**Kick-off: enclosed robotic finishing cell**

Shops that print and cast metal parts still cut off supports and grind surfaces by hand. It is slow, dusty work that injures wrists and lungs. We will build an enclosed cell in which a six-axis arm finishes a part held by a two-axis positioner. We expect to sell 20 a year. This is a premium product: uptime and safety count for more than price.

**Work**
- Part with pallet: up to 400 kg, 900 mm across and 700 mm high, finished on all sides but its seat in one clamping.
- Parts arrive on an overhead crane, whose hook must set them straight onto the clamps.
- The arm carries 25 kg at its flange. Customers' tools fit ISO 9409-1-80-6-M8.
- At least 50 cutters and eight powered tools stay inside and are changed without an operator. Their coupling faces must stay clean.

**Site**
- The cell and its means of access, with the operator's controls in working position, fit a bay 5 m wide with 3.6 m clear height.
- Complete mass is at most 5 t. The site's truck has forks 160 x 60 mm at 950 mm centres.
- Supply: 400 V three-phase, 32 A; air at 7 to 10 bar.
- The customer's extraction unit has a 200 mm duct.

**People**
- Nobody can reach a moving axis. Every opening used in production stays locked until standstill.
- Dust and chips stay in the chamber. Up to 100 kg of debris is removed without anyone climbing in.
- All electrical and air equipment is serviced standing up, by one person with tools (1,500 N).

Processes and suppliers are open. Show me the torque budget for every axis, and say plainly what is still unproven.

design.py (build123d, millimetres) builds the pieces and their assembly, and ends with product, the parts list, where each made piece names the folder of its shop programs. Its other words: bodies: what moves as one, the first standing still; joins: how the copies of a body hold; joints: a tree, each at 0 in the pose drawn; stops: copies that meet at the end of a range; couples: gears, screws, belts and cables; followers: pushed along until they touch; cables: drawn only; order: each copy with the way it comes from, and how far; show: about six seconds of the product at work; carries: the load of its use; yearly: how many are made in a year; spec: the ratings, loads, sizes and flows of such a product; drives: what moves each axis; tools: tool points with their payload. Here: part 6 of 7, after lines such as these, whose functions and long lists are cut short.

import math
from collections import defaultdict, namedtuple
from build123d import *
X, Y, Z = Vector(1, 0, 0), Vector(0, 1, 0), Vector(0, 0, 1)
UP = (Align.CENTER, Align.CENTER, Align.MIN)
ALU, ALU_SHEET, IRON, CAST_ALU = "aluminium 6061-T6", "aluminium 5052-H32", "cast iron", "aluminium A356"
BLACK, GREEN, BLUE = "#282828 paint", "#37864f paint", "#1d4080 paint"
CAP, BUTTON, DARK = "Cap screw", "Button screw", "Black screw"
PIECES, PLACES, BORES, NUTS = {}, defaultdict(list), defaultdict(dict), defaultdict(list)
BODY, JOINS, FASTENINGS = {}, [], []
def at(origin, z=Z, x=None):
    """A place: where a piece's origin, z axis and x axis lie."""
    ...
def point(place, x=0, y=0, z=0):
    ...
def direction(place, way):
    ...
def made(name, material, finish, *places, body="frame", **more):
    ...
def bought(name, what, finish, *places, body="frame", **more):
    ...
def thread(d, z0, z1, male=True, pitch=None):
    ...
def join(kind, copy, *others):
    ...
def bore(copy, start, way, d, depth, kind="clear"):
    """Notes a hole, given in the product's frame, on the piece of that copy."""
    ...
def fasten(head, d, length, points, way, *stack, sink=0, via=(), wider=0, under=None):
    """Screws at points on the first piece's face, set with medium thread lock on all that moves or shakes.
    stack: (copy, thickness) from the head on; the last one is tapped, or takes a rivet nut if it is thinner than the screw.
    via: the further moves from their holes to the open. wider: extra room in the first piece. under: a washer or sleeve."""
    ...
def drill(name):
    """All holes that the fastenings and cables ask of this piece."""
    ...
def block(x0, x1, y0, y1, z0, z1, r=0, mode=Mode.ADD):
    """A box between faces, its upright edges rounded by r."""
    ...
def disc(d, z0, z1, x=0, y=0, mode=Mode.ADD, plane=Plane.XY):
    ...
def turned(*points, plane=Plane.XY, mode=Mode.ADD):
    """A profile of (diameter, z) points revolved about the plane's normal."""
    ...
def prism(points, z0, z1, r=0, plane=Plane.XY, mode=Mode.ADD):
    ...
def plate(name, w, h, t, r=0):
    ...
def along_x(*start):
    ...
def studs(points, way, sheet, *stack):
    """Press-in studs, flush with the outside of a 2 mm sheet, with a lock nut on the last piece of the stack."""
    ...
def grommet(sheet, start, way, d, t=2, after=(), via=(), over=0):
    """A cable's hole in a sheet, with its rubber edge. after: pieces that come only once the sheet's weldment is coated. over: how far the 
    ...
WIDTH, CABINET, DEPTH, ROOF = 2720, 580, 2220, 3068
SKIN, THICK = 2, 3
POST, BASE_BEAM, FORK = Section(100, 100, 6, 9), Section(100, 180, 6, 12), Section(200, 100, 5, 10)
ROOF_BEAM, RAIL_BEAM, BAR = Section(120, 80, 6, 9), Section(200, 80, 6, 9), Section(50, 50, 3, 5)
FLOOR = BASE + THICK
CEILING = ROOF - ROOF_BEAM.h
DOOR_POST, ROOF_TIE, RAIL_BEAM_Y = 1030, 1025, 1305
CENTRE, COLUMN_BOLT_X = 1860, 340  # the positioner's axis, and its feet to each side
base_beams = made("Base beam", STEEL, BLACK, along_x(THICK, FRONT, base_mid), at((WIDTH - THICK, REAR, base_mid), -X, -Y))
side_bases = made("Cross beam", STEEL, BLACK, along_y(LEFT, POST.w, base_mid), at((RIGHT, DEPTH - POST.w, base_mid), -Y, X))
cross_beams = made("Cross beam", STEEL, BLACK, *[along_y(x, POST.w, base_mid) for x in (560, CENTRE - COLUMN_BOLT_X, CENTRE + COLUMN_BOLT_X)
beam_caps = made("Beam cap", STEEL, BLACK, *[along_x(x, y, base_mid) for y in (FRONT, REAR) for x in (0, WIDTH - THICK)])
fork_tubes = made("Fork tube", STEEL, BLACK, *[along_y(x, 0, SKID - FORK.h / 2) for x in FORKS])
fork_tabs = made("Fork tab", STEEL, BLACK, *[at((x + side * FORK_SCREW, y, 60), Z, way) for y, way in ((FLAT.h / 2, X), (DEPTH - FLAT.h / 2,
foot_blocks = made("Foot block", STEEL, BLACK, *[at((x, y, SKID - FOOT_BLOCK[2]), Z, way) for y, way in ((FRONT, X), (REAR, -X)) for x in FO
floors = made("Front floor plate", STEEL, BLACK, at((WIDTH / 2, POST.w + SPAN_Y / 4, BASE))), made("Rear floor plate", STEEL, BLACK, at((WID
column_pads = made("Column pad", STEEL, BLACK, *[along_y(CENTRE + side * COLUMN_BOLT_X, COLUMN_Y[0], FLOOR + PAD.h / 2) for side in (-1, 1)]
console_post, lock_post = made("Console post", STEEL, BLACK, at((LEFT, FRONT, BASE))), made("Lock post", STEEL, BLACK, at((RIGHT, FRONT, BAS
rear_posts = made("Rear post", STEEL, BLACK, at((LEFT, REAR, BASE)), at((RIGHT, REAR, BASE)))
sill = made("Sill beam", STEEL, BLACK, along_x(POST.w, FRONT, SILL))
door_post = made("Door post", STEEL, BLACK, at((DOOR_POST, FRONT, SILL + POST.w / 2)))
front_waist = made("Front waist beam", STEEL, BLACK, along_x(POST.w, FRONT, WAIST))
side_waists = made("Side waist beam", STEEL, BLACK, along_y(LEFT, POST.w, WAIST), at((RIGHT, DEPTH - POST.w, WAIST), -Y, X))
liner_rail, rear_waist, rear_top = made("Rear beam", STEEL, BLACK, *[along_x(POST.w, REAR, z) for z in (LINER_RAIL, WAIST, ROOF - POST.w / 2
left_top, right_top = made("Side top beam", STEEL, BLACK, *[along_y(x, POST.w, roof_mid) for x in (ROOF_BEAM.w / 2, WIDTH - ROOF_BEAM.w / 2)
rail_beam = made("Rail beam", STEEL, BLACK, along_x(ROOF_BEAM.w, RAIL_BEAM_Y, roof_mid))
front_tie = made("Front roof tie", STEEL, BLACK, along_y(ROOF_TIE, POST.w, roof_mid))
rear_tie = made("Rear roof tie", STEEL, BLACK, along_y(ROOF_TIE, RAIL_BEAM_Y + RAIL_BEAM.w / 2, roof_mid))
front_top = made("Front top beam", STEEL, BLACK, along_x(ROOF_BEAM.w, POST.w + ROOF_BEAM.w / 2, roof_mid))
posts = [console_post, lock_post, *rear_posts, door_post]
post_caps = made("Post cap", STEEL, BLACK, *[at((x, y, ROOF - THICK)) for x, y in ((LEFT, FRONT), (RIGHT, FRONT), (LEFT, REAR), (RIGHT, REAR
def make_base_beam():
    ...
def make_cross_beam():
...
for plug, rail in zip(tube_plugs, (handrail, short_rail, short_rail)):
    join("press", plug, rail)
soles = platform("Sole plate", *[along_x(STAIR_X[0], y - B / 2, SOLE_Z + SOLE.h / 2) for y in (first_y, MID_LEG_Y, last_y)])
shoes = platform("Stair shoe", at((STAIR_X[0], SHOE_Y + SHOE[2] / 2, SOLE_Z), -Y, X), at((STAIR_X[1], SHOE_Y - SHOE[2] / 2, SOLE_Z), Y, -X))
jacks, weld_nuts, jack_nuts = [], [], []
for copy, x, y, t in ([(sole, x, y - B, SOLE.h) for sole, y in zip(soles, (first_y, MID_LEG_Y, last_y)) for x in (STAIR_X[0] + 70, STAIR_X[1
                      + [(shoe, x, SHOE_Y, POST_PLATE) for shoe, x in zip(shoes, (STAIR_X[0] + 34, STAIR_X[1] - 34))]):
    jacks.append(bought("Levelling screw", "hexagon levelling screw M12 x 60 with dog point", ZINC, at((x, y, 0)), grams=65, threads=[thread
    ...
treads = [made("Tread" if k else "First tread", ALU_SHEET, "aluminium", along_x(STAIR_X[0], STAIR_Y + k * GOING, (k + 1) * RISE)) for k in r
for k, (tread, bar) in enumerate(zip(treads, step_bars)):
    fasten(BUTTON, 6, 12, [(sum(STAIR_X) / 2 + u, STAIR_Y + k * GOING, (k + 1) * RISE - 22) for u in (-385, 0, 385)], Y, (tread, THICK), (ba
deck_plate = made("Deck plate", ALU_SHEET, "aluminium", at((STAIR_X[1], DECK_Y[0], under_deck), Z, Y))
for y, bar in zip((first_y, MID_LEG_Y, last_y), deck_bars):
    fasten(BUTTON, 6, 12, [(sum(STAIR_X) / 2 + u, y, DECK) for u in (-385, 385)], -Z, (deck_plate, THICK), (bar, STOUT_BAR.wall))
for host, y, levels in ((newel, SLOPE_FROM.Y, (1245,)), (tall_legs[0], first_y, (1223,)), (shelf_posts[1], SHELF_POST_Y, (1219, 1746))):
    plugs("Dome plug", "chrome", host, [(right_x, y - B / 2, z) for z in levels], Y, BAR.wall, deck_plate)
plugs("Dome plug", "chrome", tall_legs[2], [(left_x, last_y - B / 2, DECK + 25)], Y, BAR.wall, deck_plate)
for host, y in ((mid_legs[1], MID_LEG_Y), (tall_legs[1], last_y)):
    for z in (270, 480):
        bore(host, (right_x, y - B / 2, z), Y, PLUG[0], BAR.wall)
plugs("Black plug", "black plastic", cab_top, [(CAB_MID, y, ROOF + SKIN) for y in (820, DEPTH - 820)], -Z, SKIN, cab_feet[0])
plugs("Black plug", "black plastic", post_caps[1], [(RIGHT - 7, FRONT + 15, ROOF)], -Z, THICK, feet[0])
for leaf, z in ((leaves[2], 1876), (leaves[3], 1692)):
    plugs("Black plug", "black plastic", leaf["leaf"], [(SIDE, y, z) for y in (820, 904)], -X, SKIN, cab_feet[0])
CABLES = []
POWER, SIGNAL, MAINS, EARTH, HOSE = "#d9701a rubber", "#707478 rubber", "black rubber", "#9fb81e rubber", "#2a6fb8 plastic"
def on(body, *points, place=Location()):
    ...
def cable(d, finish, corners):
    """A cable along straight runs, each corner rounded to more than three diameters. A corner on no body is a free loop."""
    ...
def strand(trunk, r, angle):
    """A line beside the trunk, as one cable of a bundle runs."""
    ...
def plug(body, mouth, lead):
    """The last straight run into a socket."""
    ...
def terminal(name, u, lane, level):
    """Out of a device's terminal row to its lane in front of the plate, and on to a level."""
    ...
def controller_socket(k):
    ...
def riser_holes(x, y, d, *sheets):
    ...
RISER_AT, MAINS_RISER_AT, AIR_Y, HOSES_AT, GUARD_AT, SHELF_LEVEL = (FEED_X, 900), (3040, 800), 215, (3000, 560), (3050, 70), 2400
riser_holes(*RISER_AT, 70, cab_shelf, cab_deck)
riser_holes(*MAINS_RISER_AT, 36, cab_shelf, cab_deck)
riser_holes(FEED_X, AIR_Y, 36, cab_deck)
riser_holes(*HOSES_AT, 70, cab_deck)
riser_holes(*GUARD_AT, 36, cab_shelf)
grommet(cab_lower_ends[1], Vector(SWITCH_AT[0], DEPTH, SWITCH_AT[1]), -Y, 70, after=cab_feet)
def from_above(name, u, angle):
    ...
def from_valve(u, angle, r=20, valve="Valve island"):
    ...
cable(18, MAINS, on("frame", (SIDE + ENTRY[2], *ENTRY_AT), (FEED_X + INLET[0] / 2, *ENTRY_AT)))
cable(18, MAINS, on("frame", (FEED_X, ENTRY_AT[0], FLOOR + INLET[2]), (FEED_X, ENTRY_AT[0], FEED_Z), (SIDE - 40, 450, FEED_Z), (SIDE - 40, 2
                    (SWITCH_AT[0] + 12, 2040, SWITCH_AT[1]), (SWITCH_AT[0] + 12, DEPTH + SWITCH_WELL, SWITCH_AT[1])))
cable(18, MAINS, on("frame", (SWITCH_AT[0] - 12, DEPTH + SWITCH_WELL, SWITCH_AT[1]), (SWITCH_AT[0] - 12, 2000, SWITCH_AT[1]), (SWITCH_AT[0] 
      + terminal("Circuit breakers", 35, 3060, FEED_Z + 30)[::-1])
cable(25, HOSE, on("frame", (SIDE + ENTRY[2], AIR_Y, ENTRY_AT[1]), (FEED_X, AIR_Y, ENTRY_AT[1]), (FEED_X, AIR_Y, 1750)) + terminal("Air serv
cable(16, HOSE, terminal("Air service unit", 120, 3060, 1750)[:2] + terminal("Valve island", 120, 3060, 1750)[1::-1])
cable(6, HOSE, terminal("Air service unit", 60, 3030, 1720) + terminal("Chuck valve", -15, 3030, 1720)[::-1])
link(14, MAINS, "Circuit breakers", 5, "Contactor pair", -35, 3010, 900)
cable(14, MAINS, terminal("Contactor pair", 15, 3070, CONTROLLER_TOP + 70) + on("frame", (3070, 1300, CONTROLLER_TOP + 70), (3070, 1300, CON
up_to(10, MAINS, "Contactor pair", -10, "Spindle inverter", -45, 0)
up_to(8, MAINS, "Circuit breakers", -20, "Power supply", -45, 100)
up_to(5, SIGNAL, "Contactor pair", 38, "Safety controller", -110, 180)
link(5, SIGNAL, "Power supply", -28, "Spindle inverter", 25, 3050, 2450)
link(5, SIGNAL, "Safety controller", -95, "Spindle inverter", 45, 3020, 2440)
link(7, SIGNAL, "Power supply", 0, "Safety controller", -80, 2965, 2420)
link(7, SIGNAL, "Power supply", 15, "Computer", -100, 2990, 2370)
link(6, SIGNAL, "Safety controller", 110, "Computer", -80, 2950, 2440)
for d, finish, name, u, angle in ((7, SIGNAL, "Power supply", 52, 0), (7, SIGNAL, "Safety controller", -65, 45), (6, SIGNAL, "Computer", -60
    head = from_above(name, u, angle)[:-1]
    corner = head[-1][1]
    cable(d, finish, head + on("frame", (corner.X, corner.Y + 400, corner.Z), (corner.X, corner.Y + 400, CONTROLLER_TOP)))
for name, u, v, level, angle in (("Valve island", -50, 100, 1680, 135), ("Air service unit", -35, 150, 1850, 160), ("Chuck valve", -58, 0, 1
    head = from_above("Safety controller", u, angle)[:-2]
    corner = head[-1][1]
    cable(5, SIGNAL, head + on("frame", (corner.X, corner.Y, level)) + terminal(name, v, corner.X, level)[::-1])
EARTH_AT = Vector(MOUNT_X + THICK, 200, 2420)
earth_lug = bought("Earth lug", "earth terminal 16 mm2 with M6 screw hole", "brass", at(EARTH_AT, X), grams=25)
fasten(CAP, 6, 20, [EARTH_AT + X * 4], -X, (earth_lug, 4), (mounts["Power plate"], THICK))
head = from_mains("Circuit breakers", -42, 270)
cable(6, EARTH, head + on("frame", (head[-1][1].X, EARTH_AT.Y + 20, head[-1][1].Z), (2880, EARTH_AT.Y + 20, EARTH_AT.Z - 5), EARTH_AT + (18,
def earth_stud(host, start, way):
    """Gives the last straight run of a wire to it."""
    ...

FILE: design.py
cable(6, EARTH, on("frame", EARTH_AT + (18, 20, 7), (2860, EARTH_AT.Y + 20, EARTH_AT.Z + 7)) + earth_stud(cab_shelf, (2860, EARTH_AT.Y + 60, BAY_TOP + SKIN), Z))
cable(6, EARTH, on("frame", (FEED_X + 35, ENTRY_AT[0] + INLET[1] / 2, FLOOR + 46)) + earth_stud(cab_floor, (FEED_X + 35, ENTRY_AT[0] + 130, FLOOR), Z))
FRAME_EARTH = Vector(CAB_BACK - SKIN, DEPTH - 70, 450)
grommet(back_walls[0], FRAME_EARTH, X, 36)
cable(6, EARTH, earth_stud(cab_floor, (WIDTH + 130, DEPTH - 130, FLOOR), Z)[::-1] + on("frame", (WIDTH + 130, DEPTH - 130, 450), (WIDTH + 100, DEPTH - 70, 450)) + earth_stud(rear_posts[1], (WIDTH, DEPTH - 70, 450), X))
for k in (0, 1, 4, 5, 6, 7):
    leaf = LEAVES[k]
    y = leaf.hinge + math.copysign(60, leaf.free - leaf.hinge)
    cable(4, EARTH, earth_stud(cab_upper_side if k < 2 else cab_lower_side, (SIDE - SKIN, y, leaf.z0 - 40), -X)[::-1] + earth_stud(leaves[k]["leaf"], (SIDE - SKIN, y, leaf.z1 - 100), -X))
fan_ends = [(CAB_MID - 60, DEPTH - 95, z + VENT_HOLE / 2 - 5) for z, _ in VENT_Z]
cable(5, SIGNAL, terminal("Power supply", -10, fan_ends[1][0], 2310) + on("frame", (fan_ends[1][0], 2030, 2310), (fan_ends[1][0], 2030, fan_ends[1][2]), fan_ends[1]))
head = from_above("Power supply", 38, 180)
cable(5, SIGNAL, head[:-1] + on("frame", (head[-1][1].X, 2070, head[-1][1].Z), (fan_ends[0][0], 2070, 900), (fan_ends[0][0], 2070, fan_ends[0][2]), fan_ends[0]))

# ---------------------------------------------------------------- the guards: into the lock post, and down inside it
GUARD_Z = 1450
GUARD_RUN = on("frame", (*GUARD_AT, 2460), (*GUARD_AT, GUARD_Z), (STOP_BUTTON[0], GUARD_AT[1], GUARD_Z), (STOP_BUTTON[0], GUARD_AT[1], STOP_BUTTON[2]))
grommet(lock_post, Vector(WIDTH, GUARD_AT[1], GUARD_Z), -X, 24, POST.wall, after=feet)
for k, lock in enumerate((None, *LOCK_AT.values())):
    run = strand(GUARD_RUN, 3.5, 120 * k)
    end = run[-1][1]
    if lock:
        y, top, x = lock[0], lock[1] + GUARD_LOCK[2], LOCK_FACE + GUARD_LOCK[0] / 2
        grommet(lock_post, Vector(WIDTH - POST.w, y, top + 45), X, 24, POST.wall, after=feet)
        run = run[:-1] + on("frame", (end.X, end.Y, top + 160), (end.X, y, top + 90), (end.X, y, top + 45), (x, y, top + 45), (x, y, top))
    else:
        run += on("frame", (end.X, 40, end.Z))
    cable(5, SIGNAL, terminal("Safety controller", -25 + 10 * k, run[0][1].X, 2460) + run)
bore(leaves[2]["leaf"], (SIDE, 225, 2058), -X, 16, SKIN)
x = GUARD_AT[0] + 10
cable(5, SIGNAL, terminal("Safety controller", 10, x, 2460) + on("frame", (x, GUARD_AT[1], 2460), (x, GUARD_AT[1], 2100)) + on(None, (x, 150, 1750)) + on("cabinet door 3", (SIDE - 60, 225, 2058), (SIDE, 225, 2058)))

# ---------------------------------------------------------------- lamps, tower and console, along the ceiling
CEILING_HOLE, HOLDER_RING = (1500, 2900), 66


def hose_holder(host, place, wall):
    copy = bought("Hose holder", "hose pack holder 40 mm with M6 stud", "black plastic", place, body=BODY[host], grams=40, threads=[thread(6, 0, -7)])
    bore(host, place.position, direction(place, -Z), 6, wall, "tap")
    FASTENINGS.append(({host}, {"put": [copy], "from": direction(place, Z), "travel": 20}))


for x in (400, 1100, 1800, 2450):
    hose_holder(rear_top, at((x, DEPTH - 65, ROOF - POST.w), -Z, X), POST.wall)
for beam, y in ((rail_beam, RAIL_BEAM_Y), (front_top, 200)):
    hose_holder(beam, at((FIRST_AXIS.X, y, CEILING), -Z, Y), ROOF_BEAM.wall)
grommet(side_uppers[1], Vector(WIDTH, *CEILING_HOLE), -X, 70)
BOARD_FACE = MOUNT_X + STANDOFF + BOARD[2]


def board_terminal(name, lane):
    u, v = BOARD_TERMINALS[name]
    return on("frame", (BOARD_FACE + 10, BOARD_AT[0] + u, BOARD_AT[1] + v), (lane, BOARD_AT[0] + u, BOARD_AT[1] + v))


for d, name, u, inlet, lane in ((7, "Power supply", 28, "supply", 2980), (6, "Safety controller", 25, "inputs", 2995)):
    cable(d, SIGNAL, terminal(name, u, lane, 2680) + board_terminal(inlet, lane)[::-1])
CEILING_RUN = on("frame", (2950, *CEILING_HOLE), (2560, *CEILING_HOLE), (2560, DEPTH - 65, CEILING_HOLE[1]), (FIRST_AXIS.X, DEPTH - 65, CEILING_HOLE[1]),
                 (FIRST_AXIS.X, 1500, CEILING - HOLDER_RING), (FIRST_AXIS.X, 130, CEILING - HOLDER_RING), (FIRST_AXIS.X, 130, WALL_Z))
SUPPORT_RUN = (on("frame", pivots[0] + Z * WALL_Z) + on("console arm", pivots[0] + Z * BEAM_Z[0], pivots[1] + Z * BEAM_Z[0]) + on("console forearm", pivots[1] + Z * BEAM_Z[1], pivots[2] + Z * BEAM_Z[1])
               + on("console", point(CONSOLE_AT, z=-60)))
for d, name, u, angle, level in ((9, "Computer", -40, 0, SCREEN_Z[1]), (9, "Computer", -20, 90, SCREEN_Z[0]), (6, "Safety controller", 40, 180, BUTTON_Z)):
    run = strand(CEILING_RUN + SUPPORT_RUN, 9, angle)
    drop = (FACE.inverse() * Location(run[-1][1])).position
    cable(d, SIGNAL, terminal(name, u, run[0][1].X, run[0][1].Z) + run[:-1] + on("console", (drop.X, level, drop.Z), (drop.X * (d > 6), level, 47 if d > 6 else 41), place=FACE))
for k in range(-2, 2):  # the buttons' loom
    u, w = k * BUTTON_PITCH + 6, (k + 1) * BUTTON_PITCH - 6
    cable(4, SIGNAL, on("console", (u, BUTTON_Z, 40), (u, BUTTON_Z, 65), (w, BUTTON_Z, 65), (w, BUTTON_Z, 40), place=FACE))
cable(4, SIGNAL, on("console", (-CONSOLE[0] / 2, *PORT_AT), (-290, *PORT_AT), (-200, SCREEN_Z[0], PORT_AT[1]), (-200, SCREEN_Z[0], 47), place=FACE))
run = strand(CEILING_RUN + SUPPORT_RUN, 9, 270)
cable(5, SIGNAL, board_terminal("tower", run[0][1].X) + on("frame", (run[0][1].X, BOARD_AT[0] + BOARD_TERMINALS["tower"][0], run[0][1].Z)) + run[:-2] + on("console forearm", (0, 0, run[-2][1].Z - TOWER_Z), (0, 0, -16), place=TOWER_AT))
lamp_ends = [Vector(x, y, ROOF - 35) for *_, x, y in ROOF_SHEETS.values()]
under = CEILING_HOLE[1] + 16
cable(7, SIGNAL, board_terminal("lamps", 2900) + on("frame", (2900, BOARD_AT[0] + BOARD_TERMINALS["lamps"][0], under), (2900, CEILING_HOLE[0], under), (lamp_ends[2].X, CEILING_HOLE[0], under), lamp_ends[2] + Y * (CEILING_HOLE[0] - LAMP_Y[1])))
for a, b in ((lamp_ends[2] + Y * 250, lamp_ends[1] + Y * 250), (lamp_ends[1] - Y * 250, lamp_ends[0] + Y * 250)):
    cable(7, SIGNAL, on("frame", a, a - Z * 55, b - Z * 55, b))
end = point(LEFT_LOCK_AT, z=GUARD_LOCK[2])
cable(5, SIGNAL, terminal("Safety controller", -40, 2935, CEILING_HOLE[1] - 16) + on("frame", (2935, CEILING_HOLE[0], CEILING_HOLE[1] - 16), (2580, CEILING_HOLE[0], CEILING_HOLE[1] - 16), (2580, end.Y, CEILING_HOLE[1] - 16), (2580, end.Y, end.Z), end))
bore(baffles[0], (704, DEPTH - 65, CEILING_HOLE[1]), X, 28, 50)
bore(bay_liner, (CAB_MID, BAY_Y[1], BAY_LAMP_Z), Y, 10, SKIN)
riser_holes(CAB_MID, BAY_Y[1] + 40, 36, cab_shelf)
cable(5, SIGNAL, terminal("Safety controller", 55, CAB_MID, 2330) + on("frame", (CAB_MID, BAY_Y[1] + 40, 2330), (CAB_MID, BAY_Y[1] + 40, BAY_LAMP_Z), (CAB_MID, BAY_Y[1], BAY_LAMP_Z)))

# ---------------------------------------------------------------- through the gland panel, behind the liners
GLAND_Z = (CABLE_WAY[1] + 40, CABLE_WAY[1] - 45, CABLE_WAY[1] - 130)  # arm, positioner, and tool store
for z in GLAND_Z:
    grommet(side_panels[3], Vector(WIDTH, CABLE_WAY[0], z), -X, 70)


def drop_into(head, run):
    """Straight down from the end of head, to the level of the run."""
    return head + on("frame", (head[-1][1].X, run[0][1].Y, run[0][1].Z)) + run[1:]


def through_liner(sheet, x, y):
    """A line that rises square through the slope, in a slit grommet."""
    spot, way = Vector(x, *tuple(on_slope(y, LINER))[:2]), Vector(0, SLOPE_WAY.Y, -SLOPE_WAY.X)
    grommet(sheet, spot, way, 14, LINER, over=1)
    return on("frame", *[(x, *tuple(on_slope(y, out))[:2]) for out in (-30, 30)])


BAY_RUN = on("frame", (WIDTH + 50, CABLE_WAY[0], GLAND_Z[2]), (2500, CABLE_WAY[0], GLAND_Z[2]), (2500, DEPTH - 65, GLAND_Z[2]), (570, DEPTH - 65, GLAND_Z[2]))
bore(baffles[0], (704, DEPTH - 65, GLAND_Z[2]), X, 36, 50)
CYLINDER_FACE, STORE_LOCK_TOP = CYLINDER_AT[0] - CYLINDER_FOOT[0] / 2, point(STORE_LOCK_AT, z=GUARD_LOCK[2])
for d, finish, head, angle, (x, y, z) in (
        (8, HOSE, from_valve(-94, 0), 0, (CYLINDER_FACE, CYLINDER_AT[1], FLOOR + 25)), (8, HOSE, from_valve(-82, 40), 70, (CYLINDER_FACE, CYLINDER_AT[1], FLOOR + BARREL_END - 15)),
        (12, HOSE, from_valve(-108, 90), 150, (WALL_X + LINER, 900, KNIFE_Z)), (5, SIGNAL, from_above("Safety controller", 100, 110), 230, (CYLINDER_FACE, CYLINDER_AT[1] + 15, FLOOR + 450))):
    run = strand(BAY_RUN, 10, angle)
    end = run[-1][1]
    cable(d, finish, drop_into(head, run) + on("frame", (end.X, y, end.Z), (end.X, y, z), (x, y, z)))
run = strand(BAY_RUN, 10, 295)
end, (x, y, z) = run[-1][1], STORE_LOCK_TOP

cable(5, SIGNAL, drop_into(from_above("Safety controller", 120, 65), run) + on("frame", (end.X, 2000, end.Z), (x, 2000, end.Z), (x, 2000, z + 150), (x, y, z + 150), STORE_LOCK_TOP))
for k, (d, finish, head) in enumerate(((6, HOSE, from_valve(-40, 140)), (6, HOSE, from_valve(-25, 165)), (5, SIGNAL, from_above("Safety controller", 92, 255)))):
    start, x, z = strand(BAY_RUN, 21, 120 + 40 * k), CORNER_LINER[0] + 30, LID_AXIS.Z
    start[1], crossing = ("frame", Vector(x, start[1][1].Y, start[1][1].Z)), through_liner(corner_liner, x, LID_Y[1] + 45 + 20 * k)
    y = crossing[1][1].Y
    cable(d, finish, drop_into(head, start[:2]) + on("frame", (x, crossing[0][1].Y, start[1][1].Z)) + crossing + on("frame", (x, y, 2200), (2570, y, 2270), (2570, y, z), (LID_AXIS.X - 28, y, z)))
for sheet, x, t in ((bay_wall, WALL_X - SKIN, SKIN), (chute, WALL_X, LINER)):  # round the air knife's push-in fitting
    bore(sheet, (x, 900, KNIFE_Z), X, 22, t)

# ---------------------------------------------------------------- positioner
COLUMN_RUN = on("frame", (WIDTH + 50, CABLE_WAY[0], GLAND_Z[1]), (CENTRE + 190, CABLE_WAY[0], GLAND_Z[1]))
for k, (d, axis, lead) in enumerate(((14, tilt, 110), (12, axes[0], 45))):
    run = drop_into(controller_socket(k), strand(COLUMN_RUN, 14, 70 * k))
    mouth = plug("frame", axis["socket"], lead)
    cable(d, POWER, run + on("frame", (run[-1][1].X, run[-1][1].Y, 800), (mouth[0][1].X, mouth[0][1].Y, 950)) + mouth)
CRADLE_DROP, CRADLE_LEVEL, TILT_TWIST = LEG_Y - 16, DECK_Z - 62, 2020


def through_tilt(head, angle, u, v=0):
    """Along the tilt axis, where 0.6 m of it takes the twist, and down the slot in the cradle's back."""
    run = drop_into(head, strand(COLUMN_RUN, 14, angle))
    x, y, _ = run[-1][1]
    return (run + on("frame", (x, y, 900), (x, TILT_TWIST + u, 1050), (x, TILT_TWIST + u, TILT_Z + v), (CENTRE + u, TILT_TWIST + u, TILT_Z + v))
            + on("cradle", (CENTRE + u, CRADLE_DROP - v, TILT_Z + v), (CENTRE + u, CRADLE_DROP - v, CRADLE_LEVEL - v)))


mouth = plug("cradle", turn["socket"], 50)
cable(12, POWER, through_tilt(controller_socket(2), 135, 0) + on("cradle", (CENTRE, 1200, CRADLE_LEVEL), (mouth[0][1].X, 1000, mouth[0][1].Z)) + mouth)
# Opening air goes to the union by way of one switch box, and seating air by way of the other.
sensor_ends = [place * at((0, 0, -40), -Z) for place in PLACES["Pallet sensor"]]
for k, (head, angle, u, v) in enumerate(((from_valve(15, 190, valve="Chuck valve"), 195, 10, 4), (from_valve(-10, 215), 230, 10, -4))):
    x, z = CENTRE + 125 + 12 * k, 715 - 12 * k
    cable(6, HOSE, through_tilt(head, angle, u, v) + on("cradle", (CENTRE + u, 1200, CRADLE_LEVEL - v), (x, 1000, z), (x, 600, z)) + plug("cradle", sensor_ends[k] * Pos(-12, 0, 0), 142 + 12 * k))
    cable(6, HOSE, plug("cradle", sensor_ends[k] * Pos(0, 15, 0), 135)[::-1] + on("cradle", (CENTRE + 12 * k - 6, TABLE_Y, 722)) + on("table", (0, 6 - 12 * k, UNION[2]), place=TABLE_AT))
for angle, r, level, end in ([(angle, r + side, level, TABLE[1] + 0.5 - CHUCK_SPIGOT[1]) for angle, r in CHUCK_SPOTS for side, level in ((-3, 11), (3, 7))] + [(CHUCK_ANGLES[0], VALVE_R, 14.5, TABLE[1] - 14)]):
    cable(4, HOSE, on("table", (UNION[0] / 2, 0, level), (r, 0, level), (r, 0, end), place=TABLE_AT * Rot(0, 0, angle)))
mouth = plug("cradle", sensor_ends[1], 170)
cable(5, SIGNAL, through_tilt(from_above("Safety controller", 70, 200), 270, -10) + on("cradle", (CENTRE - 10, 1200, CRADLE_LEVEL), (CENTRE + 150, 1000, 688), (CENTRE + 150, 600, 688)) + mouth)
cable(5, SIGNAL, plug("cradle", sensor_ends[1] * Pos(12, 0, 0), 30)[::-1] + plug("cradle", sensor_ends[0], 30))
run = drop_into(from_above("Safety controller", 85, 235), strand(COLUMN_RUN, 14, 305))
setter_ends = [place * at((0, -20, 5), -Y) for place in PLACES["Tool setter"]]
end = setter_ends[1].position
crossing = through_liner(liners[1], COLUMN_X[0] - 40, end.Y + 20)
cable(5, SIGNAL, run[:-1] + on("frame", (COLUMN_X[0] - 40, run[-1][1].Y, run[-1][1].Z)) + crossing + on("frame", (COLUMN_X[0] - 40, end.Y, end.Z - 90), end - Z * 40, end))
cable(5, SIGNAL, plug("frame", setter_ends[0], 40)[::-1] + plug("frame", setter_ends[1], 40))

# ---------------------------------------------------------------- arm: up the hollow J1, and through the lower arm along the axes of J2 and J3
# The harness is clamped on turret and elbow only, and laid untwisted at mid-range. It slides in the covers' grommets, so that each axis twists
# 0.8 m of it: 130 degrees at the most, or 165 a metre. J1 twists the 1.1 m from the column's side to the turret by 180.
OUTBOARD, ELBOW_CROSS, CLAMP, HOLDER_X, HOLDER_DROP = ARM_MID + ARM_HALF + 110, (130, 92), (52, 44), 370, 115  # clamp: bore, height of its middle
for cover in arm_covers:
    grommet(cover, point(PLACES[cover[:-2]][0], z=SKIN), -across, 70)
ARM_RUN = (on("frame", (WIDTH + 50, CABLE_WAY[0], GLAND_Z[0]), (CENTRE - 130, CABLE_WAY[0], GLAND_Z[0]), (CENTRE - 130, ARM_Y, 900), (CENTRE - 130, ARM_Y, 1262), (CENTRE, ARM_Y, 1262))
           + on("turret", (0, 0, TURRET_WINDOW[1]), (-130, 0, TURRET_WINDOW[1]), (-130, OUTBOARD, TURRET_WINDOW[1]), (SHOULDER_OUT - 80, OUTBOARD, TURRET_UP - 170), (SHOULDER_OUT, OUTBOARD, TURRET_UP), place=TURRET_AT)
           + on("lower arm", (0, ARM_MID + 5, 0), (0, ARM_MID + 5, LOWER_ARM), place=SHOULDER)
           + on("elbow", (0, OUTBOARD, 0), (ELBOW_CROSS[0], OUTBOARD, ELBOW_CROSS[1]), (ELBOW_CROSS[0], -45, ELBOW_CROSS[1]), place=ELBOW))
for link_copy, place in ((turret, TURRET_AT * at((-130, 90, TURRET_WINDOW[1] - CLAMP[1]), Z, Y)), (elbow, ELBOW * at((ELBOW_CROSS[0] - CLAMP[1], 0, ELBOW_CROSS[1]), X, Y))):
    clamp = bought("Harness clamp", "hose pack clamp 52 mm with rubber insert and M8 stud", "black plastic", place, body=BODY[link_copy], grams=90, threads=[thread(8, 0, -10)])
    bore(link_copy, point(place, z=5), direction(place, -Z), 20, 5, "sink")
    bore(link_copy, place.position, direction(place, -Z), 8, 12, "blind")
    FASTENINGS.append(({link_copy}, {"put": [clamp], "from": direction(place, Z), "travel": 12}))
# The cables of J5 and J6 hang in a loop round the roll axis.
ROLL_LOOP = on(None, (290, 0, -330), place=FORE) + on("forearm", (HOLDER_X - 50, 0, -HOLDER_DROP), (HOLDER_X + 70, 0, -HOLDER_DROP), place=FORE)
holder_at = FORE * at((HOLDER_X, 0, HOLDER_RING - HOLDER_DROP), -Z, X)
bore(forearm, point(holder_at, z=5), Z, 20, 5, "sink")
hose_holder(forearm, holder_at, 12)
# The tool's lines run as one pack through a spring retractor on the elbow and a guide on the fork, to a clamp on the tool flange.
# The retractor gives what the wrist draws, and takes it back. At the ends of their ranges J4 draws 250, and J5 and J6 together 490: 740 in all.
STROKE, RETRACTOR_REAR, RETRACTOR_Z, RETRACTOR_T, RETRACTOR_Y = 800, -240, (66, 258), 48, -165
RETRACTOR_LEGS, RETRACTOR_FEET, RETRACTOR_SEAT = (ELBOW_CROSS[1], 232), (-40, 40), 2 - ELBOW_BARREL[0] / 2
BIGHT = RETRACTOR_REAR + (RETRACTOR_Z[1] - RETRACTOR_Z[0]) / 2, sum(RETRACTOR_LEGS) / 2  # the middle of its round end; from there the saddle travels half the stroke
RETRACTOR_FRONT, RETRACTOR_GRIP = BIGHT[0] + STROKE / 2 + 44, RETRACTOR_SEAT - RETRACTOR_Y + RETRACTOR_T / 2
GUIDE_AT, GUIDE_ARM = Vector(590, RETRACTOR_Y, -FORK_R), (40, 216, 6)
retractor = bought("Hose retractor", f"spring retractor for a 32 mm hose pack, {STROKE} stroke, 60 N", "#2b2b2d plastic", ELBOW * Pos(0, RETRACTOR_Y, 0), body="elbow", grams=3600)
for x in RETRACTOR_FEET:
    bore(elbow, point(FORE, x, RETRACTOR_SEAT - 3), across, 32, 3, "sink")
fasten(CAP, 8, 30, [point(FORE, x, RETRACTOR_Y - RETRACTOR_T / 2) for x in RETRACTOR_FEET], across, (retractor, RETRACTOR_GRIP), (elbow, 10), sink=RETRACTOR_GRIP - 21)
guide_arm = made("Hose guide arm", ALU, BLUE, FORE * Pos(GUIDE_AT + (0, GUIDE_ARM[1] / 2 - 20, -GUIDE_ARM[2])), body="forearm")
fasten(CAP, 6, 20, [point(FORE, GUIDE_AT.X, y, -FORK_R - GUIDE_ARM[2]) for y in (-40, 15)], Z, (guide_arm, GUIDE_ARM[2]), (forearm, 30))
hose_holder(guide_arm, FORE * Pos(GUIDE_AT), GUIDE_ARM[2])
# The clamp takes the pack's pull on the robot's side of the force sensor. From there a slack loop reaches the changer:
# both its ends turn with the flange, so the sensor feels it as a weight, which is tared.
COLLAR, COLLAR_LUG, PACK_GRIP, GRIP_AT, GRIP_SLANT = (112, 12), (72, 12, 2), (44, 33, 40), Vector(0, 100, 16), 12  # lug: reach, thickness, slit; grip: outside, bore, length
GRIP_WAY, LOOP_X, LOOP_CORNER, MODULE_Z = Vector(math.cos(math.radians(GRIP_SLANT)), 0, math.sin(math.radians(GRIP_SLANT))), 130, 29, SENSOR_H + MASTER_H / 2 + 2
LOOP_Z = GRIP_AT.Z + LOOP_X * GRIP_WAY.Z / GRIP_WAY.X
pack_clamp = bought("Pack clamp", "slit collar for a 100 mm tool flange, with rubber-lined grip for a 32 mm hose pack", "aluminium", SENSOR_AT, body="flange", grams=220)
join("clamp", pack_clamp, tool_flange)
fasten(CAP, 5, 20, [point(SENSOR_AT, 8 - COLLAR_LUG[0], 4 - COLLAR_LUG[1] - COLLAR_LUG[2] / 2, -TOOL_FLANGE[1] / 2)], direction(SENSOR_AT, Y), (pack_clamp, COLLAR_LUG[1] - 4 + COLLAR_LUG[2]), (pack_clamp, COLLAR_LUG[1]))


def half_turn(x, z, r):
    """The four corners of a bend of 180 degrees about x, z, from its lower leg to its upper; a negative r bulges to the rear."""
    near = abs(r) * math.tan(math.radians(22.5))
    return [(x + math.copysign(u, r), RETRACTOR_Y, z + v) for u, v in ((near, -abs(r)), (abs(r), -near), (abs(r), near), (near, abs(r)))]


PACK_BEND = 60
PACK_RUN = (on("elbow", (ELBOW_CROSS[0], -85, RETRACTOR_LEGS[0]), (ELBOW_CROSS[0] + 70, RETRACTOR_Y, RETRACTOR_LEGS[0] - 2 * PACK_BEND), *half_turn(RETRACTOR_FRONT + 15, RETRACTOR_LEGS[0] - PACK_BEND, PACK_BEND),
               *half_turn(*BIGHT, RETRACTOR_LEGS[0] - BIGHT[1]), (RETRACTOR_FRONT + 40, RETRACTOR_Y, RETRACTOR_LEGS[1]), place=ELBOW)
            + on("forearm", (GUIDE_AT.X - 60, GUIDE_AT.Y, 0), (GUIDE_AT.X + 45, GUIDE_AT.Y, 0), place=FORE) + on(None, (FOREARM - 115, GUIDE_AT.Y - 10, -WRIST), place=FORE)
            + on("flange", GRIP_AT - GRIP_WAY * 55, (LOOP_X, GRIP_AT.Y, LOOP_Z), (LOOP_X + LOOP_CORNER, GRIP_AT.Y - LOOP_CORNER, LOOP_Z), (LOOP_X + LOOP_CORNER, LOOP_CORNER, LOOP_Z), (LOOP_X, 0, LOOP_Z), (MODULE[0], 0, MODULE_Z), place=SENSOR_AT))


def ring_on_stud(d, stud, bore_d, height):
    with BuildPart() as part:
        turned((0, -stud), (d, -stud), (d, 0), (18, 0), (18, height - bore_d / 2), (0, height - bore_d / 2))
        disc(bore_d + 12, -10, 10, 0, height, plane=Plane.YZ)
        disc(bore_d, -10, 10, 0, height, plane=Plane.YZ, mode=Mode.SUBTRACT)
    return part.part


def make_hose_holder():
    return ring_on_stud(6, 7, 40, HOLDER_RING)


def make_harness_clamp():
    return ring_on_stud(8, 10, *CLAMP)


def make_hose_guide_arm():
    return plate("Hose guide arm", *GUIDE_ARM, 10)


def make_hose_retractor():
    (z0, z1), t = RETRACTOR_Z, RETRACTOR_T
    with BuildPart() as part:  # without the sprung saddle in the pack's bight
        for wall, mode in ((0, Mode.ADD), (SKIN, Mode.SUBTRACT)):
            block(BIGHT[0], RETRACTOR_FRONT - wall, wall - t / 2, t / 2 - wall, z0 + wall, z1 - wall, mode=mode)
            disc(z1 - z0 - 2 * wall, wall - t / 2, t / 2 - wall, *BIGHT, mode, Plane.XZ)
        for z in RETRACTOR_LEGS:
            disc(38, RETRACTOR_FRONT - SKIN, RETRACTOR_FRONT, 0, z, Mode.SUBTRACT, Plane.YZ)
        for x in RETRACTOR_FEET:
            disc(30, t / 2, RETRACTOR_SEAT - RETRACTOR_Y, plane=sideways(x, ELBOW_OFFSET))
        drill("Hose retractor")
    return part.part


def make_pack_clamp():
    (d, high), (reach, lug, slit), (outside, inside, length) = COLLAR, COLLAR_LUG, PACK_GRIP
    z0, z1, grip = -(TOOL_FLANGE[1] + high) / 2, (high - TOOL_FLANGE[1]) / 2, Plane(GRIP_AT, x_dir=Y, z_dir=GRIP_WAY)
    with BuildPart() as part:
        disc(d, z0, z1)
        block(-reach, 0, 4 - lug - slit / 2, lug + slit / 2, z0, z1)
        prism([(d / 2 - 4, z0), (d / 2 + 14, z0), (GRIP_AT.Y, GRIP_AT.Z - outside / 2 + 2), (GRIP_AT.Y - outside / 2 + 2, GRIP_AT.Z), (d / 2, z1), (d / 2 - 4, z1)], -12, 12, plane=Plane.YZ)
        disc(outside, -length / 2, length / 2, plane=grip)
        disc(inside, -length, length, plane=grip, mode=Mode.SUBTRACT)
        disc(TOOL_FLANGE[0], z0, z1, mode=Mode.SUBTRACT)
        block(-reach, 0, -slit / 2, slit / 2, z0, z1, mode=Mode.SUBTRACT)
        drill("Pack clamp")
    return part.part


def make_earth_lug():
    with BuildPart() as part:
        block(-9, 28, -9, 9, 0, 4, 2)
        block(12, 28, -9, 9, 4, 18)
        drill("Earth lug")
    return part.part


# The harness: the tool's air hose in the middle, and the others side by side round it. Their diameters; in the tool's pack, also radius and angle.
BUNDLE, BUNDLE_R = {"J2": 14, "changer": 6, "J3": 12, "J4": 10, "J5": 10, "J6": 10, "drawbar": 6, "spindle": 12, "sensor": 6, "signal": 8, "tool air": 14}, 15.6
PACK = {"tool air": (8.5, 0), "spindle": (9.5, 105), "signal": (11, 180), "sensor": (12.5, 222), "changer": (12.5, 255), "drawbar": (12.5, 288)}


def in_bundle(trunk, name):
    sizes, k = list(BUNDLE.values())[:-1], list(BUNDLE).index(name)
    return strand(trunk, BUNDLE_R, 360 * (sum(sizes[:k]) + sizes[k] / 2) / sum(sizes)) if k < len(sizes) else trunk


def up_the_arm(head, name, corners=len(ARM_RUN)):
    return drop_into(head, in_bundle(ARM_RUN, name)[:corners])


mouth = plug("turret", axes[1]["socket"], SHOULDER_OUT + 60)
cable(BUNDLE["J2"], POWER, up_the_arm(controller_socket(3), "J2", 7) + [("turret", mouth[0][1] - Z * (TURRET_UP - TURRET_WINDOW[1]))] + mouth)
cable(BUNDLE["J3"], POWER, up_the_arm(controller_socket(4), "J3") + plug("elbow", axes[2]["socket"], ELBOW_CROSS[0] - 50))
cable(BUNDLE["J4"], POWER, up_the_arm(controller_socket(5), "J4") + on("elbow", (60, -62, 100), (-150, -62, 100), place=ELBOW) + plug("elbow", wrist_sockets["J4"][0], 50))
for k, name in ((6, "J5"), (7, "J6")):
    loop = strand(ARM_RUN + ROLL_LOOP, 6, 180 * k)[-len(ROLL_LOOP):]
    cable(BUNDLE[name], POWER, up_the_arm(controller_socket(k), name) + loop + plug("forearm", wrist_sockets[name][0], 50))
# The wrist motors' own leads. That of J6 leaves by the trunnion, and lies round it in one and a half loose turns, which J5 winds and unwinds.
LEAD, COVER_WAY, COIL = 7, -FORK_HALF - COVER_DEPTH / 2, 34
cable(LEAD, POWER, plug("elbow", axes[3]["socket"], 23)[::-1] + on("elbow", (-10, -57, 0), (-35, -36, 0), place=FORE) + plug("elbow", wrist_sockets["J4"][1], 10))
cable(LEAD, POWER, plug("forearm", BEND_MOTOR * Rot(0, 0, 90) * at(socket(SMALL_SERVO), Y), 30)[::-1] + on("forearm", (496, -42, 0), (SIDE_WAY[1], -42, 0), (SIDE_WAY[1], COVER_WAY, 0), place=FORE) + plug("forearm", wrist_sockets["J5"][1], 44))
turns = [(FOREARM + u * COIL, COVER_WAY + 8 - 2.5 * k, v * COIL) for k, (u, v) in enumerate(([(1.4, 0), (1, -1.2)] + [(-1, -1), (-1, 1), (1, 1), (1, -1)] * 2)[:-2])]
cable(LEAD, POWER, plug("wrist", axes[4]["socket"], 58)[::-1] + on("forearm", *turns, place=FORE) + plug("forearm", wrist_sockets["J6"][1], 60))
for name, finish, head in (("spindle", POWER, from_above("Spindle inverter", 0, 280)), ("sensor", SIGNAL, from_above("Computer", 0, 320)), ("signal", SIGNAL, from_above("Computer", 20, 345)),
                           ("tool air", HOSE, from_valve(-124, 0, 0)), ("changer", HOSE, from_valve(-60, 250)), ("drawbar", HOSE, from_valve(60, 300))):
    pack = strand(PACK_RUN, *PACK[name])
    if name == "sensor":
        pack = pack[:-5] + [("flange", (pack[-6][1] + pack[-5][1] * 3) / 4)] + on("flange", (LOOP_X - 30, 0, SENSOR_SOCKET[2]), SENSOR_SOCKET, place=SENSOR_AT)
    cable(BUNDLE[name], finish, up_the_arm(head, name) + pack)
for d, finish, y in ((10, POWER, -12), (6, HOSE, 0), (6, HOSE, 12)):  # from the tool plate to the spindle: motor, drawbar and sealing air
    cable(d, finish, on("flange", (-MODULE[0], y, MASTER_H + 14), (-SPINDLE_TAIL - 50, y, MASTER_H + 14), place=MASTER_AT)
          + on("flange", *[(y, 0, -SPINDLE_NOSE - SPINDLE_TAIL - lead) for lead in (50, 0)], place=SPINDLE_AT))

# ---------------------------------------------------------------- each way out of the cabinet is closed by a foam-filled frame, with a hole for every line
# The frames sit on studs and are opened from inside, through the doors, with the cabinet in place: a line then passes the wall's hole with its plug on.
# its wall, middle (y, z), size, and the wall's holes behind it: levels, diameter
TRANSITS = {"Lower transit": (0, (CABLE_WAY[0], GLAND_Z[1]), (110, 280), GLAND_Z, 70), "Guard transit": (1, (GUARD_AT[1], GUARD_Z), (54, 80), [GUARD_Z], 34), "Ceiling transit": (2, CEILING_HOLE, (90, 110), CEILING_HOLE[1:], 60)}
TRANSIT_T, TRANSIT_EAR, transits = 14, (18, 8), []  # the ears at its corners: side, thickness
for name, (k, (y, z), (w, h), levels, d) in TRANSITS.items():
    transits.append(bought(name, "split cable transit with foam insert, IP54", "#151515 plastic", along_x(CAB_BACK, y, z), grams=round(w * h / 120)))
    studs([(CAB_BACK - SKIN, y + u * (w - TRANSIT_EAR[0]) / 2, z + v * (h - TRANSIT_EAR[0]) / 2) for u in (-1, 1) for v in (-1, 1)], X, back_walls[k], (transits[-1], TRANSIT_EAR[1]))
    for level in levels:
        bore(back_walls[k], (CAB_BACK - SKIN, y, level), X, d, SKIN)
    for line in CABLES:
        for (_, a, _), (_, b, _) in zip(line["through"], line["through"][1:]):
            if (a.X - CAB_BACK) * (b.X - CAB_BACK) < 0 and abs(a.Y - y) < w / 2 and abs(a.Z - z) < h / 2:
                bore(transits[-1], (CAB_BACK, a.Y, a.Z), X, line["d"], TRANSIT_T)


def make_transit(name):
    (w, h), (side, thick) = TRANSITS[name][2], TRANSIT_EAR
    with BuildPart() as part:
        block(-w / 2, w / 2, -h / 2, h / 2, 0, TRANSIT_T, 5)
        with Locations((0, 0, thick)), GridLocations(w - side, h - side, 2, 2):
            Box(side, side, TRANSIT_T, align=UP, mode=Mode.SUBTRACT)
        drill(name)
    return part.part


# ================================================================ order of assembly; each screw, nut and grommet follows as soon as its pieces are there


def flat(copies):
    return [copies] if isinstance(copies, str) else [copy for some in copies for copy in flat(some)]


def put(way, travel, *copies):
    return [{"put": flat(copies), "from": way, "travel": travel}]


def each(way, travel, *copies):
    return [step for copy in flat(copies) for step in put(way, travel, copy)]


def by_path(path, *copies):
    return [{"put": flat(copies), "path": path}]


WAITING, GROUPS = list(FASTENINGS), {}


def sequence(*runs):
    steps, there = [], set()
    for step in (step for run in runs for step in run):
        steps.append(step)
        for copy in step.get("put", ()):
            there |= GROUPS.get(copy, {copy})
        while fastening := next((f for f in WAITING if f[0] <= there), None):
            WAITING.remove(fastening)
            steps.append(fastening[1])
            there |= set(fastening[1]["put"])
    return steps, there


def group(name, *runs):
    steps, GROUPS["@" + name] = sequence(*runs)
    return [{"group": name, "steps": steps}]


def nuts_in(*hosts, via=()):
    """Rivet nuts are set from the screw's side, once their piece is coated."""
    ways = defaultdict(list)
    for host in flat(hosts):
        for copy, way in NUTS[host]:
            ways[host, tuple(round(v, 4) for v in way)].append(copy)
    return [step for (_, way), copies in ways.items() for step in by_path([Vector(way) * -16, *via], copies)]


def with_pinion(name, axis, travel):
    """The reducer's pinion is fixed to the motor's shaft on the bench, and goes into the reducer with the motor."""
    return (group(name, put(Z, 10, axis["motor"]), put(axis["way"], 30, axis["pinion"]), put(axis["side"], 10, axis["set screw"]))
            + put(-axis["way"], travel, "@" + name))


def drive(name, axis):
    """Motor and reducer are screwed together on the bench, and go into their seat as one."""
    return group(name, put(Z, 10, axis["reducer"]), with_pinion(name + " motor", axis, 60))


def pinned(name, link, way, travel, *more):
    """A link takes its pins on the press, before it goes onto its reducer."""
    return group(name, put(Z, 10, link), *more) + put(way, travel, "@" + name)


def door(name, parts, way_in, *more):
    return (put(-Y, 60, parts["rails"][0]) + put(Z, 60, parts["rails"][1]) + put(-X, WIDTH, parts["carriages"]) + put(-Y, 60, parts["stops"])
            + [step for spacer in parts["spacers"] for step in put(Z if spacer.startswith("Tall") else Z - Y, 120, spacer)]
            + group(name, put(Z, 10, parts["skin"]), put(Y - Z, 100, parts["ribs"]), put(Y, 60, parts["uprights"]), *more, each(Y, 60, parts["glazing"])) + by_path(way_in, "@" + name) + put(Y, 100, parts["screen"]))


def lined(k, *more):
    """A side panel with its mats glued in."""
    inward = X if k < 2 else -X
    return group(f"side panel {k + 1}", put(Z, 10, side_panels[k]), *more, put(inward, 60, mats[k])) + put(-inward, 100, f"@side panel {k + 1}")


def hang(parts, out, *more):
    """Once the seal is on its coated rebate, the finished leaf goes between the knuckles, standing open; it is shut, and the pins are driven home."""
    name = parts["leaf"].lower()
    return (group(name, put(Z, 10, parts["leaf"]), put(out, 50, parts["turning"]), *more) + [{**put(out, 80, "@" + name)[0], "turn": {**parts["swing"], "angle": 90}}]
            + [step for pin, up in zip(parts["pins"], (-Z, Z)) for step in by_path([up * (HINGE[1] + 2), out * 30], pin)])


def with_rebates(name, sheet, doors):
    return group(name, put(Z, 10, sheet), put(-X, 50, [parts["rebate"] for parts in doors]), put(X, 50, [parts["fixed"] for parts in doors])) + put(X, 80, "@" + name)


def poured(*copies):
    return [{"put": [copy], "in_place": "poured"} for copy in flat(copies)]


def equipped(name, *more):
    """A mounting plate with its devices."""
    return group(name, put(Z, 10, mounts[name]), nuts_in(mounts[name]), *more, put(X, 220, [devices[n] for n in DEVICES if DEVICES[n][3] == name]))

FRAME_STEPS = (
    put(Z, 200, fork_tubes, foot_blocks) + put(Z, 400, base_beams) + put(Z, 400, side_bases, cross_beams) + put(-X, 50, beam_caps[::2]) + put(X, 50, beam_caps[1::2])
    + put(-Y, 50, fork_tabs[:4]) + put(Y, 50, fork_tabs[4:]) + put(-X, 80, side_skirt) + put(-Z, 50, ties) + each(Z, 100, floors) + put(Z, 100, column_pads, drawer_guides, posts[:4])
    + put(-Y, 200, sill) + each(-Y, 200, door_post, front_waist, sill_strip, console_stay, backing) + put(Y, 200, liner_rail, rear_waist, rear_top) + put(-X, 200, side_waists[0]) + put(X, 200, side_waists[1])
    + put(Z, 2800, rack_posts, shutter_posts) + put(-X, 200, rack_beam, dock_beam) + put(Z, 200, left_top, right_top) + each(Z, 200, rail_beam, front_tie, rear_tie, front_top) + put(Z, 50, post_caps, rack_caps) + put(X, 50, top_pad)
    + nuts_in(floors, console_post, rack_beam, dock_beam, shutter_posts) + put(-Z, 120, feet) + put(-Y, 50, skirts[0]) + put(Y, 50, skirts[1])
    + [step for k, out in enumerate((-Y, -Y, Y, Y)) for step in group(f"lifting eye {k + 1}", put(Z, 10, lift_blocks[k]), put(out, 50, lift_lugs[k])) + put(out, 50, f"@lifting eye {k + 1}")])
WALL_STEPS = (
    group("duct panel", put(Z, 10, rear_panels[1]), put(Y, 100, spigot)) + put(Y, 100, rear_panels[::2]) + put(Y, 100, "@duct panel") + nuts_in(rear_panels[0])
    + lined(0, put(X, 50, store_door["rebate"]), put(X, 80, store_stile), put(-X, 50, store_door["fixed"]), put(-X, 40, store_seal),
            hang(store_door, -X, put(X, 50, store_bar), nuts_in(store_door["leaf"]), put(-X, 40, store_pull), put(X, 60, store_tongue)), put(X, 60, store_lock)) + lined(1) + put(-X, 100, side_uppers[0])
    + put(-Y, 100, kick_panel, narrow_panel) + each(-Y, 100, bay_panel, head_panel) + nuts_in(head_panel) + put(-Y, 40, head_cover) + put(-X, 200, baffles[0]))
STORE_STEPS = (
    by_path([X * 700, Z * 1900], shutter_rails) + by_path([-Z * 850, X * 100, Z * 200], shutter_carriages) + put(Z, 100, cylinder, rod) + each(Z, 40, rod_nuts[0], shutter_block, rod_nuts[1])
    + put(Z, 40, rack, docks) + put(Z, 90, holders) + by_path([Z * 12, X * 200], effectors[-1]) + put(X, 100, shutter)
    + group("bay wall", put(Z, 10, bay_wall)) + by_path([Z * 25, X * 400, Z * 635, -Y * 2200], "@bay wall") + nuts_in(bay_wall) + by_path([X * 100, -Z * 800], header) + put(Z, 100, baffles[1]) + by_path([Z * 20, Y * 60, Z * 200], apron) + put(X + Z / 10, 200, liners[0]) + put(X, 100, slides[0]) + put(-X, 100, slides[1]) + by_path([Z * 30, X * 60, -Y * 1400], chute) + put(X, 60, air_knife))
POSITIONER_STEPS = (
    group("column", put(Z, 10, column_foot), put(Z, 1100, column_sides), put(-Y, 100, column_front), put(Y, 100, column_back), put(Z, 100, column_top),
          group("tilt gear", put(Z, 10, tilt["reducer"])), put(-Y, 200, "@tilt gear"), with_pinion("tilt motor", tilt, 600)) + put(Z, 2800, "@column") + by_path([Z * 2, -Y * 950], liners[1])
    + put(Z, 200, column_hood) + put(Z, 20, top_plugs) + put(-X, 100, setters)
    + drive("table drive", turn)
    + group("cradle", put(Z, 10, cradle_back), put(-Y, 100, cradle_deck), put(Z, 500, cradle_face), put(-Z, 350, cradle_cheeks), put(-Y, 200, cradle_nose), put(Z, 350, "@table drive"),
            put(Z, 100, table_guard), put(-Z, 100, table_sensors), group("table", put(Z, 10, table), put(-Z, 40, union)), put(Z, 80, "@table"), put(Z, 80, chucks), put(Z, 90, air_block)) + by_path([-Y * 250, Z * 2600], "@cradle"))
ARM_STEPS = (
    [step for name, axis in zip(("J1", "J2", "J3", "J4", "J6"), axes) for step in drive(name + " drive", axis)]
    + group("arm foot", put(Z, 10, arm_base), put(Z, 320, "@J1 drive"), pinned("turret", turret, Z, 60)) + put(Z, 1800, "@arm foot") + put(across, 360, "@J2 drive")
    + group("wrist", put(Z, 10, wrist), put(-Z, 160, "@J6 drive"), pinned("tool flange", tool_flange, -Z, 30, put(-Z, 30, flange_dowel)), put(Z, 30, wrist_lid), put(-across, 30, wrist_bearing))
    + group("forearm", put(Z, 10, forearm), put(-Z, 200, "@wrist"), group("J5 gear", put(Z, 10, bend_case, bend_output, bend_input)), put(across, 50, "@J5 gear"), each(-across, 50, trunnion, cable_bush), put(-across, 10, hole_plugs[::2]), put(across, 10, hole_plugs[1::2]),
            group("J5 drive", put(Z, 10, motor_plate), put(-across, 50, bend_motor)), put(across, 20, motor_spacer), put(across, 160, "@J5 drive"), put(across, 30, pulleys[1]), put(across, 30, belt), put(across, 30, pulleys[0]),
            put(-ahead, 15, set_screws[1]), put(ahead, 15, set_screws[0]),
            put(across, 60, fork_covers[0]), group("cable cover", put(Z, 10, fork_covers[1])), put(-across, 60, "@cable cover"), put(-Z, 30, guide_arm))
    + group("upper arm", put(Z, 10, elbow), put(across, 340, "@J3 drive"), put(ahead, 200, "@J4 drive"), pinned("adapter", adapter, ahead, 30), put(ahead, 30, "@forearm"), group("elbow lid", put(Z, 10, elbow_lid)), put(-ahead, 30, "@elbow lid"),
            pinned("lower arm", lower_arm, across, 60), put(across, 30, arm_covers[1])) + by_path([across * 30, ahead * 520, Z * 1400], "@upper arm")
    + by_path([-across * 160, ahead * 2000], retractor) + put(across, 30, arm_covers[0]) + put(-Z, 60, pack_clamp) + put(-Z, 60, force_sensor) + put(-Z, 80, master)
    + group("spindle", put(Z, 10, spindle_plate), put(Z, 30, tool_plate), put(-Z, 30, spindle, spindle_shaft), put(-ahead, 50, burr)) + put(-Z, 80, "@spindle"))
CLOSING_STEPS = (
    lined(2) + lined(3) + by_path([X * 18, Z * 700, -Y * 700, -X * 18, -Y * 1600], liners[2]) + by_path([Z * 5, -Y * 45, -X * 130, Z * 700, -Y * 2300], corner_liner) + nuts_in(liners)
    + [{**by_path([-Y * 10, -Z * 60, -Y * 1600], rear_chute)[0], "turn": {"at": (0, REAR_CHUTE[0][0] - 2, REAR_CHUTE[0][1]), "axis": -X, "angle": 35}}]
    + by_path([on_chute(1, 0) - on_chute(1, 180), -Y * 1500], right_chute) + put(X, 100, side_uppers[1]) + put(-X, 60, guard_locks)
    + put(-X, 40, jamb) + put(-Y, 100, sill_cover) + put(Z - X, 20, cheek_seals)
    + group("post cover", put(Z, 10, post_cover), put(-Y, 60, stop_button), put(Y, 60, stop_contacts)) + put(-Y, 80, "@post cover")
    + by_path([Z * 12, -X * 200], effectors[:-1]) + group("dock lid", put(Z, 10, dock_lid), put(-Z, 60, lid_tube), put(Y, 40, lid_units[0]), put(-Y, 40, lid_units[1])) + by_path([Z * 100, -X * 300, -Y * 2200], "@dock lid")
    + group("drawer", put(Z, 10, drawer_panel), each(Y, 60, tongue_bars[1], tongues[1]), nuts_in(drawer_panel), put(-Y, 40, pulls),
            group("tray", put(Z, 10, drawer), put(Z, 100, gussets), put(-Z, 40, drawer_ribs)), put(Y, 40, "@tray")) + put(-Y, 1400, "@drawer")
    + [step for k, more in enumerate(([roof_stiffener], [], [])) for step in group(f"roof {k + 1}", put(Z, 10, roofs[k]), nuts_in(roofs[k]), put(-Z, 60, lamps[k], more)) + put(Z, 60, f"@roof {k + 1}")]
    + put(Y, 40, column_hatch) + poured(sealant))

CABINET_STEPS = (
    equipped("Power plate", put(-X, 20, standoffs), put(X, 40, board, earth_lug)) + equipped("Air plate") + equipped("Mains plate")
    + [step for k in range(3) for step in group(f"back wall {k + 1}", put(Z, 10, back_walls[k]), put(X, 40, transits[k]))]
    + group("cabinet", put(Z, 10, cab_blocks), put(Z, 200, cab_beams), put(Z, 200, cab_cross), put(-X, 50, cab_caps[::2]), put(X, 50, cab_caps[1::2]), put(-Y, 50, cab_skirts[0]), put(Y, 50, cab_skirts[1]),
            put(X, 80, cab_side_skirt), put(Z, 50, cab_floor), put(Z, 50, stand, mount_posts["Mains plate"]), put(Z, 100, cab_lower_ends), put(X, 50, cab_plinth),
            with_rebates("lower side", cab_lower_side, leaves[4:]), put(Z, 100, cab_deck), put(Z, 100, cab_upper_ends), put(Z, 100, bay_liner), put(X, 600, bay_shelf),
            put(-X, 600, cab_shelf), put(Z, 50, mount_posts["Power plate"]), put(X, 600, mount_posts["Air plate"]), with_rebates("upper side", cab_upper_side, leaves[:4]),
            group("cabinet top", put(Z, 10, cab_top), put(-Z, 80, lifting_bars)), put(Z, 100, "@cabinet top"),
            nuts_in(cab_floor, stand, via=[Z * 30, -X * 600]), nuts_in(cab_plinth, bay_liner, cab_lower_ends, cab_upper_ends, cab_deck, mount_posts.values()), put(-Z, 120, cab_feet),
            put(Y, 110, vents[1:3], main_switch), put(Y, 50, cab_bars), put(X, 50, entry_plate), by_path([Y * 20, X * 60], trims[0]), by_path([-Y * 20, X * 60], trims[1]), by_path([-X * 40, Z * 250, Y * 800, -X * 560], cable_rail), put(-Y, 50, bay_lamp),
            put(X, 40, cabinet_seals), *[hang(leaf, X, each(-X, 30, leaf["more"])) for leaf in leaves], put(X, 80, door_switch),
            *[put(-X, 600, pair) for leaf in leaves for pair in leaf["locks"]], put(X, 20, [leaf["bezels"] for leaf in leaves]),
            put(-X, 600, controller, mains_inlet), each(-X, 300, ["@" + name for name in MOUNTS]), each(-X, 40, [f"@back wall {k + 1}" for k in range(3)]))
    + put(X, 100, "@cabinet") + put(Z, 20, thread_plugs) + put(Y, 110, vents[::3]))
CONSOLE_STEPS = (
    put(-Y, 100, support) + put(Z, 40, tower)
    + group("console", put(Z, 10, console_case), put(inward, 200, console_plate), nuts_in(console_case), put(inward, 200, screens), put(-inward, 60, buttons), put(inward, 60, button_nuts),
            put(-Z, 40, tray), put(-leftward, 60, side_grip, port)) + put(-Z, 100, "@console")
    + group("console back", put(Z, 10, console_back), nuts_in(console_back)) + put(inward, 70, "@console back"))
DOOR_STEPS = (
    door("left door", left_door, [-Y * 60, Z * 2400], put(X, 60, tow_dog), put(-Z, 60, lock_rib), put(-Z, 60, tongue_bars[2]), nuts_in(left_door["skin"]), put(-X, 20, buffers[0]), put(X, 20, buffers[1]), put(X, 60, tongues[2]))
    + by_path([X * 40, -Y * 100, Z * 200], left_lock) + group("roof pocket", put(Z, 10, roof_pocket), nuts_in(roof_pocket))
    + door("right door", right_door, [-Y * 160, Z * 2400], put(Y, 60, tongue_bars[0]), nuts_in(right_door["skin"]), put(X, 60, tongues[0]), put(-Z, 60, "@roof pocket"), put(-Y, 60, handle)) + put(Z, 2400, cheek))
PLATFORM_STEPS = (
    group("platform", put(Z, 10, soles), put(Z, 20, weld_nuts[:6]), put(Z, 100, short_leg, tall_legs, mid_legs), put(Z, 100, foot_bars), put(Z, 1200, deck_sides), put(Z, 1200, deck_bars, deck_joists), put(Z, 1200, shelf_posts), put(X, 100, knee_rail),
          put(-Y, 400, shelves), put(Z, 100, handrail, short_rail), put(Y, 100, rear_rail), put(-X, 100, stringers[0]), put(X, 100, stringers[1]), put(Z, 500, step_bars, step_joists), put(-Y, 150, shoes), put(Z, 20, weld_nuts[6:]), put(Z, 100, newel),
          put(X, 100, slope_rail), put(Y, 40, tube_plugs[:2]), put(-Y, 40, tube_plugs[2]), each(Z, 20, jack_nuts), each(Z, 36, jacks),
          *[by_path([Z * 450, -X * 80, -Y * 900], tread) for tread in treads],
          [{**put(-Y, 1500, deck_plate)[0], "turn": {"at": (STAIR_X[0], DECK_Y[0], under_deck), "axis": -Y, "angle": 25}}]) + put(X, 300, "@platform"))
ORDER, _ = sequence(FRAME_STEPS, WALL_STEPS, STORE_STEPS, POSITIONER_STEPS, ARM_STEPS, CLOSING_STEPS, CABINET_STEPS, CONSOLE_STEPS, DOOR_STEPS, PLATFORM_STEPS)

SHOW = [{"move": {"right door": RIGHT_DOOR.travel}, "seconds": 1.2},
        {"move": {"J2": 68, "J3": -42, "J5": 200, "spindle": 720}, "seconds": 1.4},
        {"move": {"J1": -5, "J2": 65, "J3": -33, "J4": 38, "J5": 171, "J6": 20, "tilt": 20, "table": 180, "spindle": 2160}, "seconds": 1},
        {"move": {"J1": 5, "J4": -38, "J6": -20, "tilt": -20, "table": 360, "spindle": 3600}, "seconds": 1.3},
        {"move": {"J1": -35, "J2": 35, "J3": -50, "J4": 0, "J5": 190, "J6": 0, "tilt": 0, "shutter": SHUTTER_LIFT}, "seconds": 1.2},
        {"move": {"J1": -68, "J2": 58, "J3": -23, "J5": 171}, "seconds": 0.9}]


def copies(name, piece):
    return [place * piece for place in PLACES[name]]


if __name__ == "__main__":
    assembly = Compound(children=[
        *copies("Base beam", make_base_beam()),  # Base beam
        *copies("Cross beam", make_cross_beam()),  # Cross beam
        *copies("Beam cap", make_beam_cap()),  # Beam cap
        *copies("Fork tube", make_fork_tube()),  # Fork tube
        *copies("Fork tab", make_fork_tab()),  # Fork tab
        *copies("Foot block", make_foot_block()),  # Foot block
        *copies("Front floor plate", make_front_floor_plate()),  # Front floor plate
        *copies("Rear floor plate", make_rear_floor_plate()),  # Rear floor plate
        *copies("Column pad", make_column_pad()),  # Column pad
        *copies("Console post", make_console_post()),  # Console post
        *copies("Lock post", make_lock_post()),  # Lock post
        *copies("Rear post", make_rear_post()),  # Rear post
        *copies("Sill beam", make_sill_beam()),  # Sill beam
        *copies("Door post", make_door_post()),  # Door post
        *copies("Front waist beam", make_front_waist_beam()),  # Front waist beam
        *copies("Side waist beam", make_side_waist_beam()),  # Side waist beam
        *copies("Rear beam", make_rear_beam()),  # Rear beam
        *copies("Side top beam", make_side_top_beam()),  # Side top beam
        *copies("Rail beam", make_rail_beam()),  # Rail beam
        *copies("Front roof tie", make_front_roof_tie()),  # Front roof tie
        *copies("Rear roof tie", make_rear_roof_tie()),  # Rear roof tie
        *copies("Front top beam", make_front_top_beam()),  # Front top beam
        *copies("Post cap", make_post_cap()),  # Post cap
        *copies("Levelling foot", make_levelling_foot()),  # Levelling foot
        *copies("Long skirt", make_long_skirt()),  # Long skirt
        *copies("Side skirt", make_side_skirt()),  # Side skirt
        *copies("Lifting block", make_lifting_block()),  # Lifting block
        *copies("Lifting lug", make_lifting_lug()),  # Lifting lug
        *copies("Seam sealant", make_seam_sealant()),  # Seam sealant
        *copies("Kick panel", make_kick_panel()),  # Kick panel
        *copies("Shim", make_shim()),  # Shim
        *copies("Bay panel", make_bay_panel()),  # Bay panel
        *copies("Narrow panel", make_narrow_panel()),  # Narrow panel
        *copies("Store panel", make_store_panel()),  # Store panel
        *copies("Acoustic mat", make_acoustic_mat()),  # Acoustic mat
        *copies("Short side panel", make_short_side_panel()),  # Short side panel
        *copies("Upper side panel", make_upper_side_panel()),  # Upper side panel
        *copies("Side panel", make_side_panel()),  # Side panel
        *copies("Gland panel", make_gland_panel()),  # Gland panel
        *copies("Upper gland panel", make_upper_gland_panel()),  # Upper gland panel
        *copies("Lower rear panel", make_lower_rear_panel()),  # Lower rear panel
        *copies("Middle rear panel", make_middle_rear_panel()),  # Middle rear panel
        *copies("Upper rear panel", make_upper_rear_panel()),  # Upper rear panel
        *copies("Column hatch", make_column_hatch()),  # Column hatch
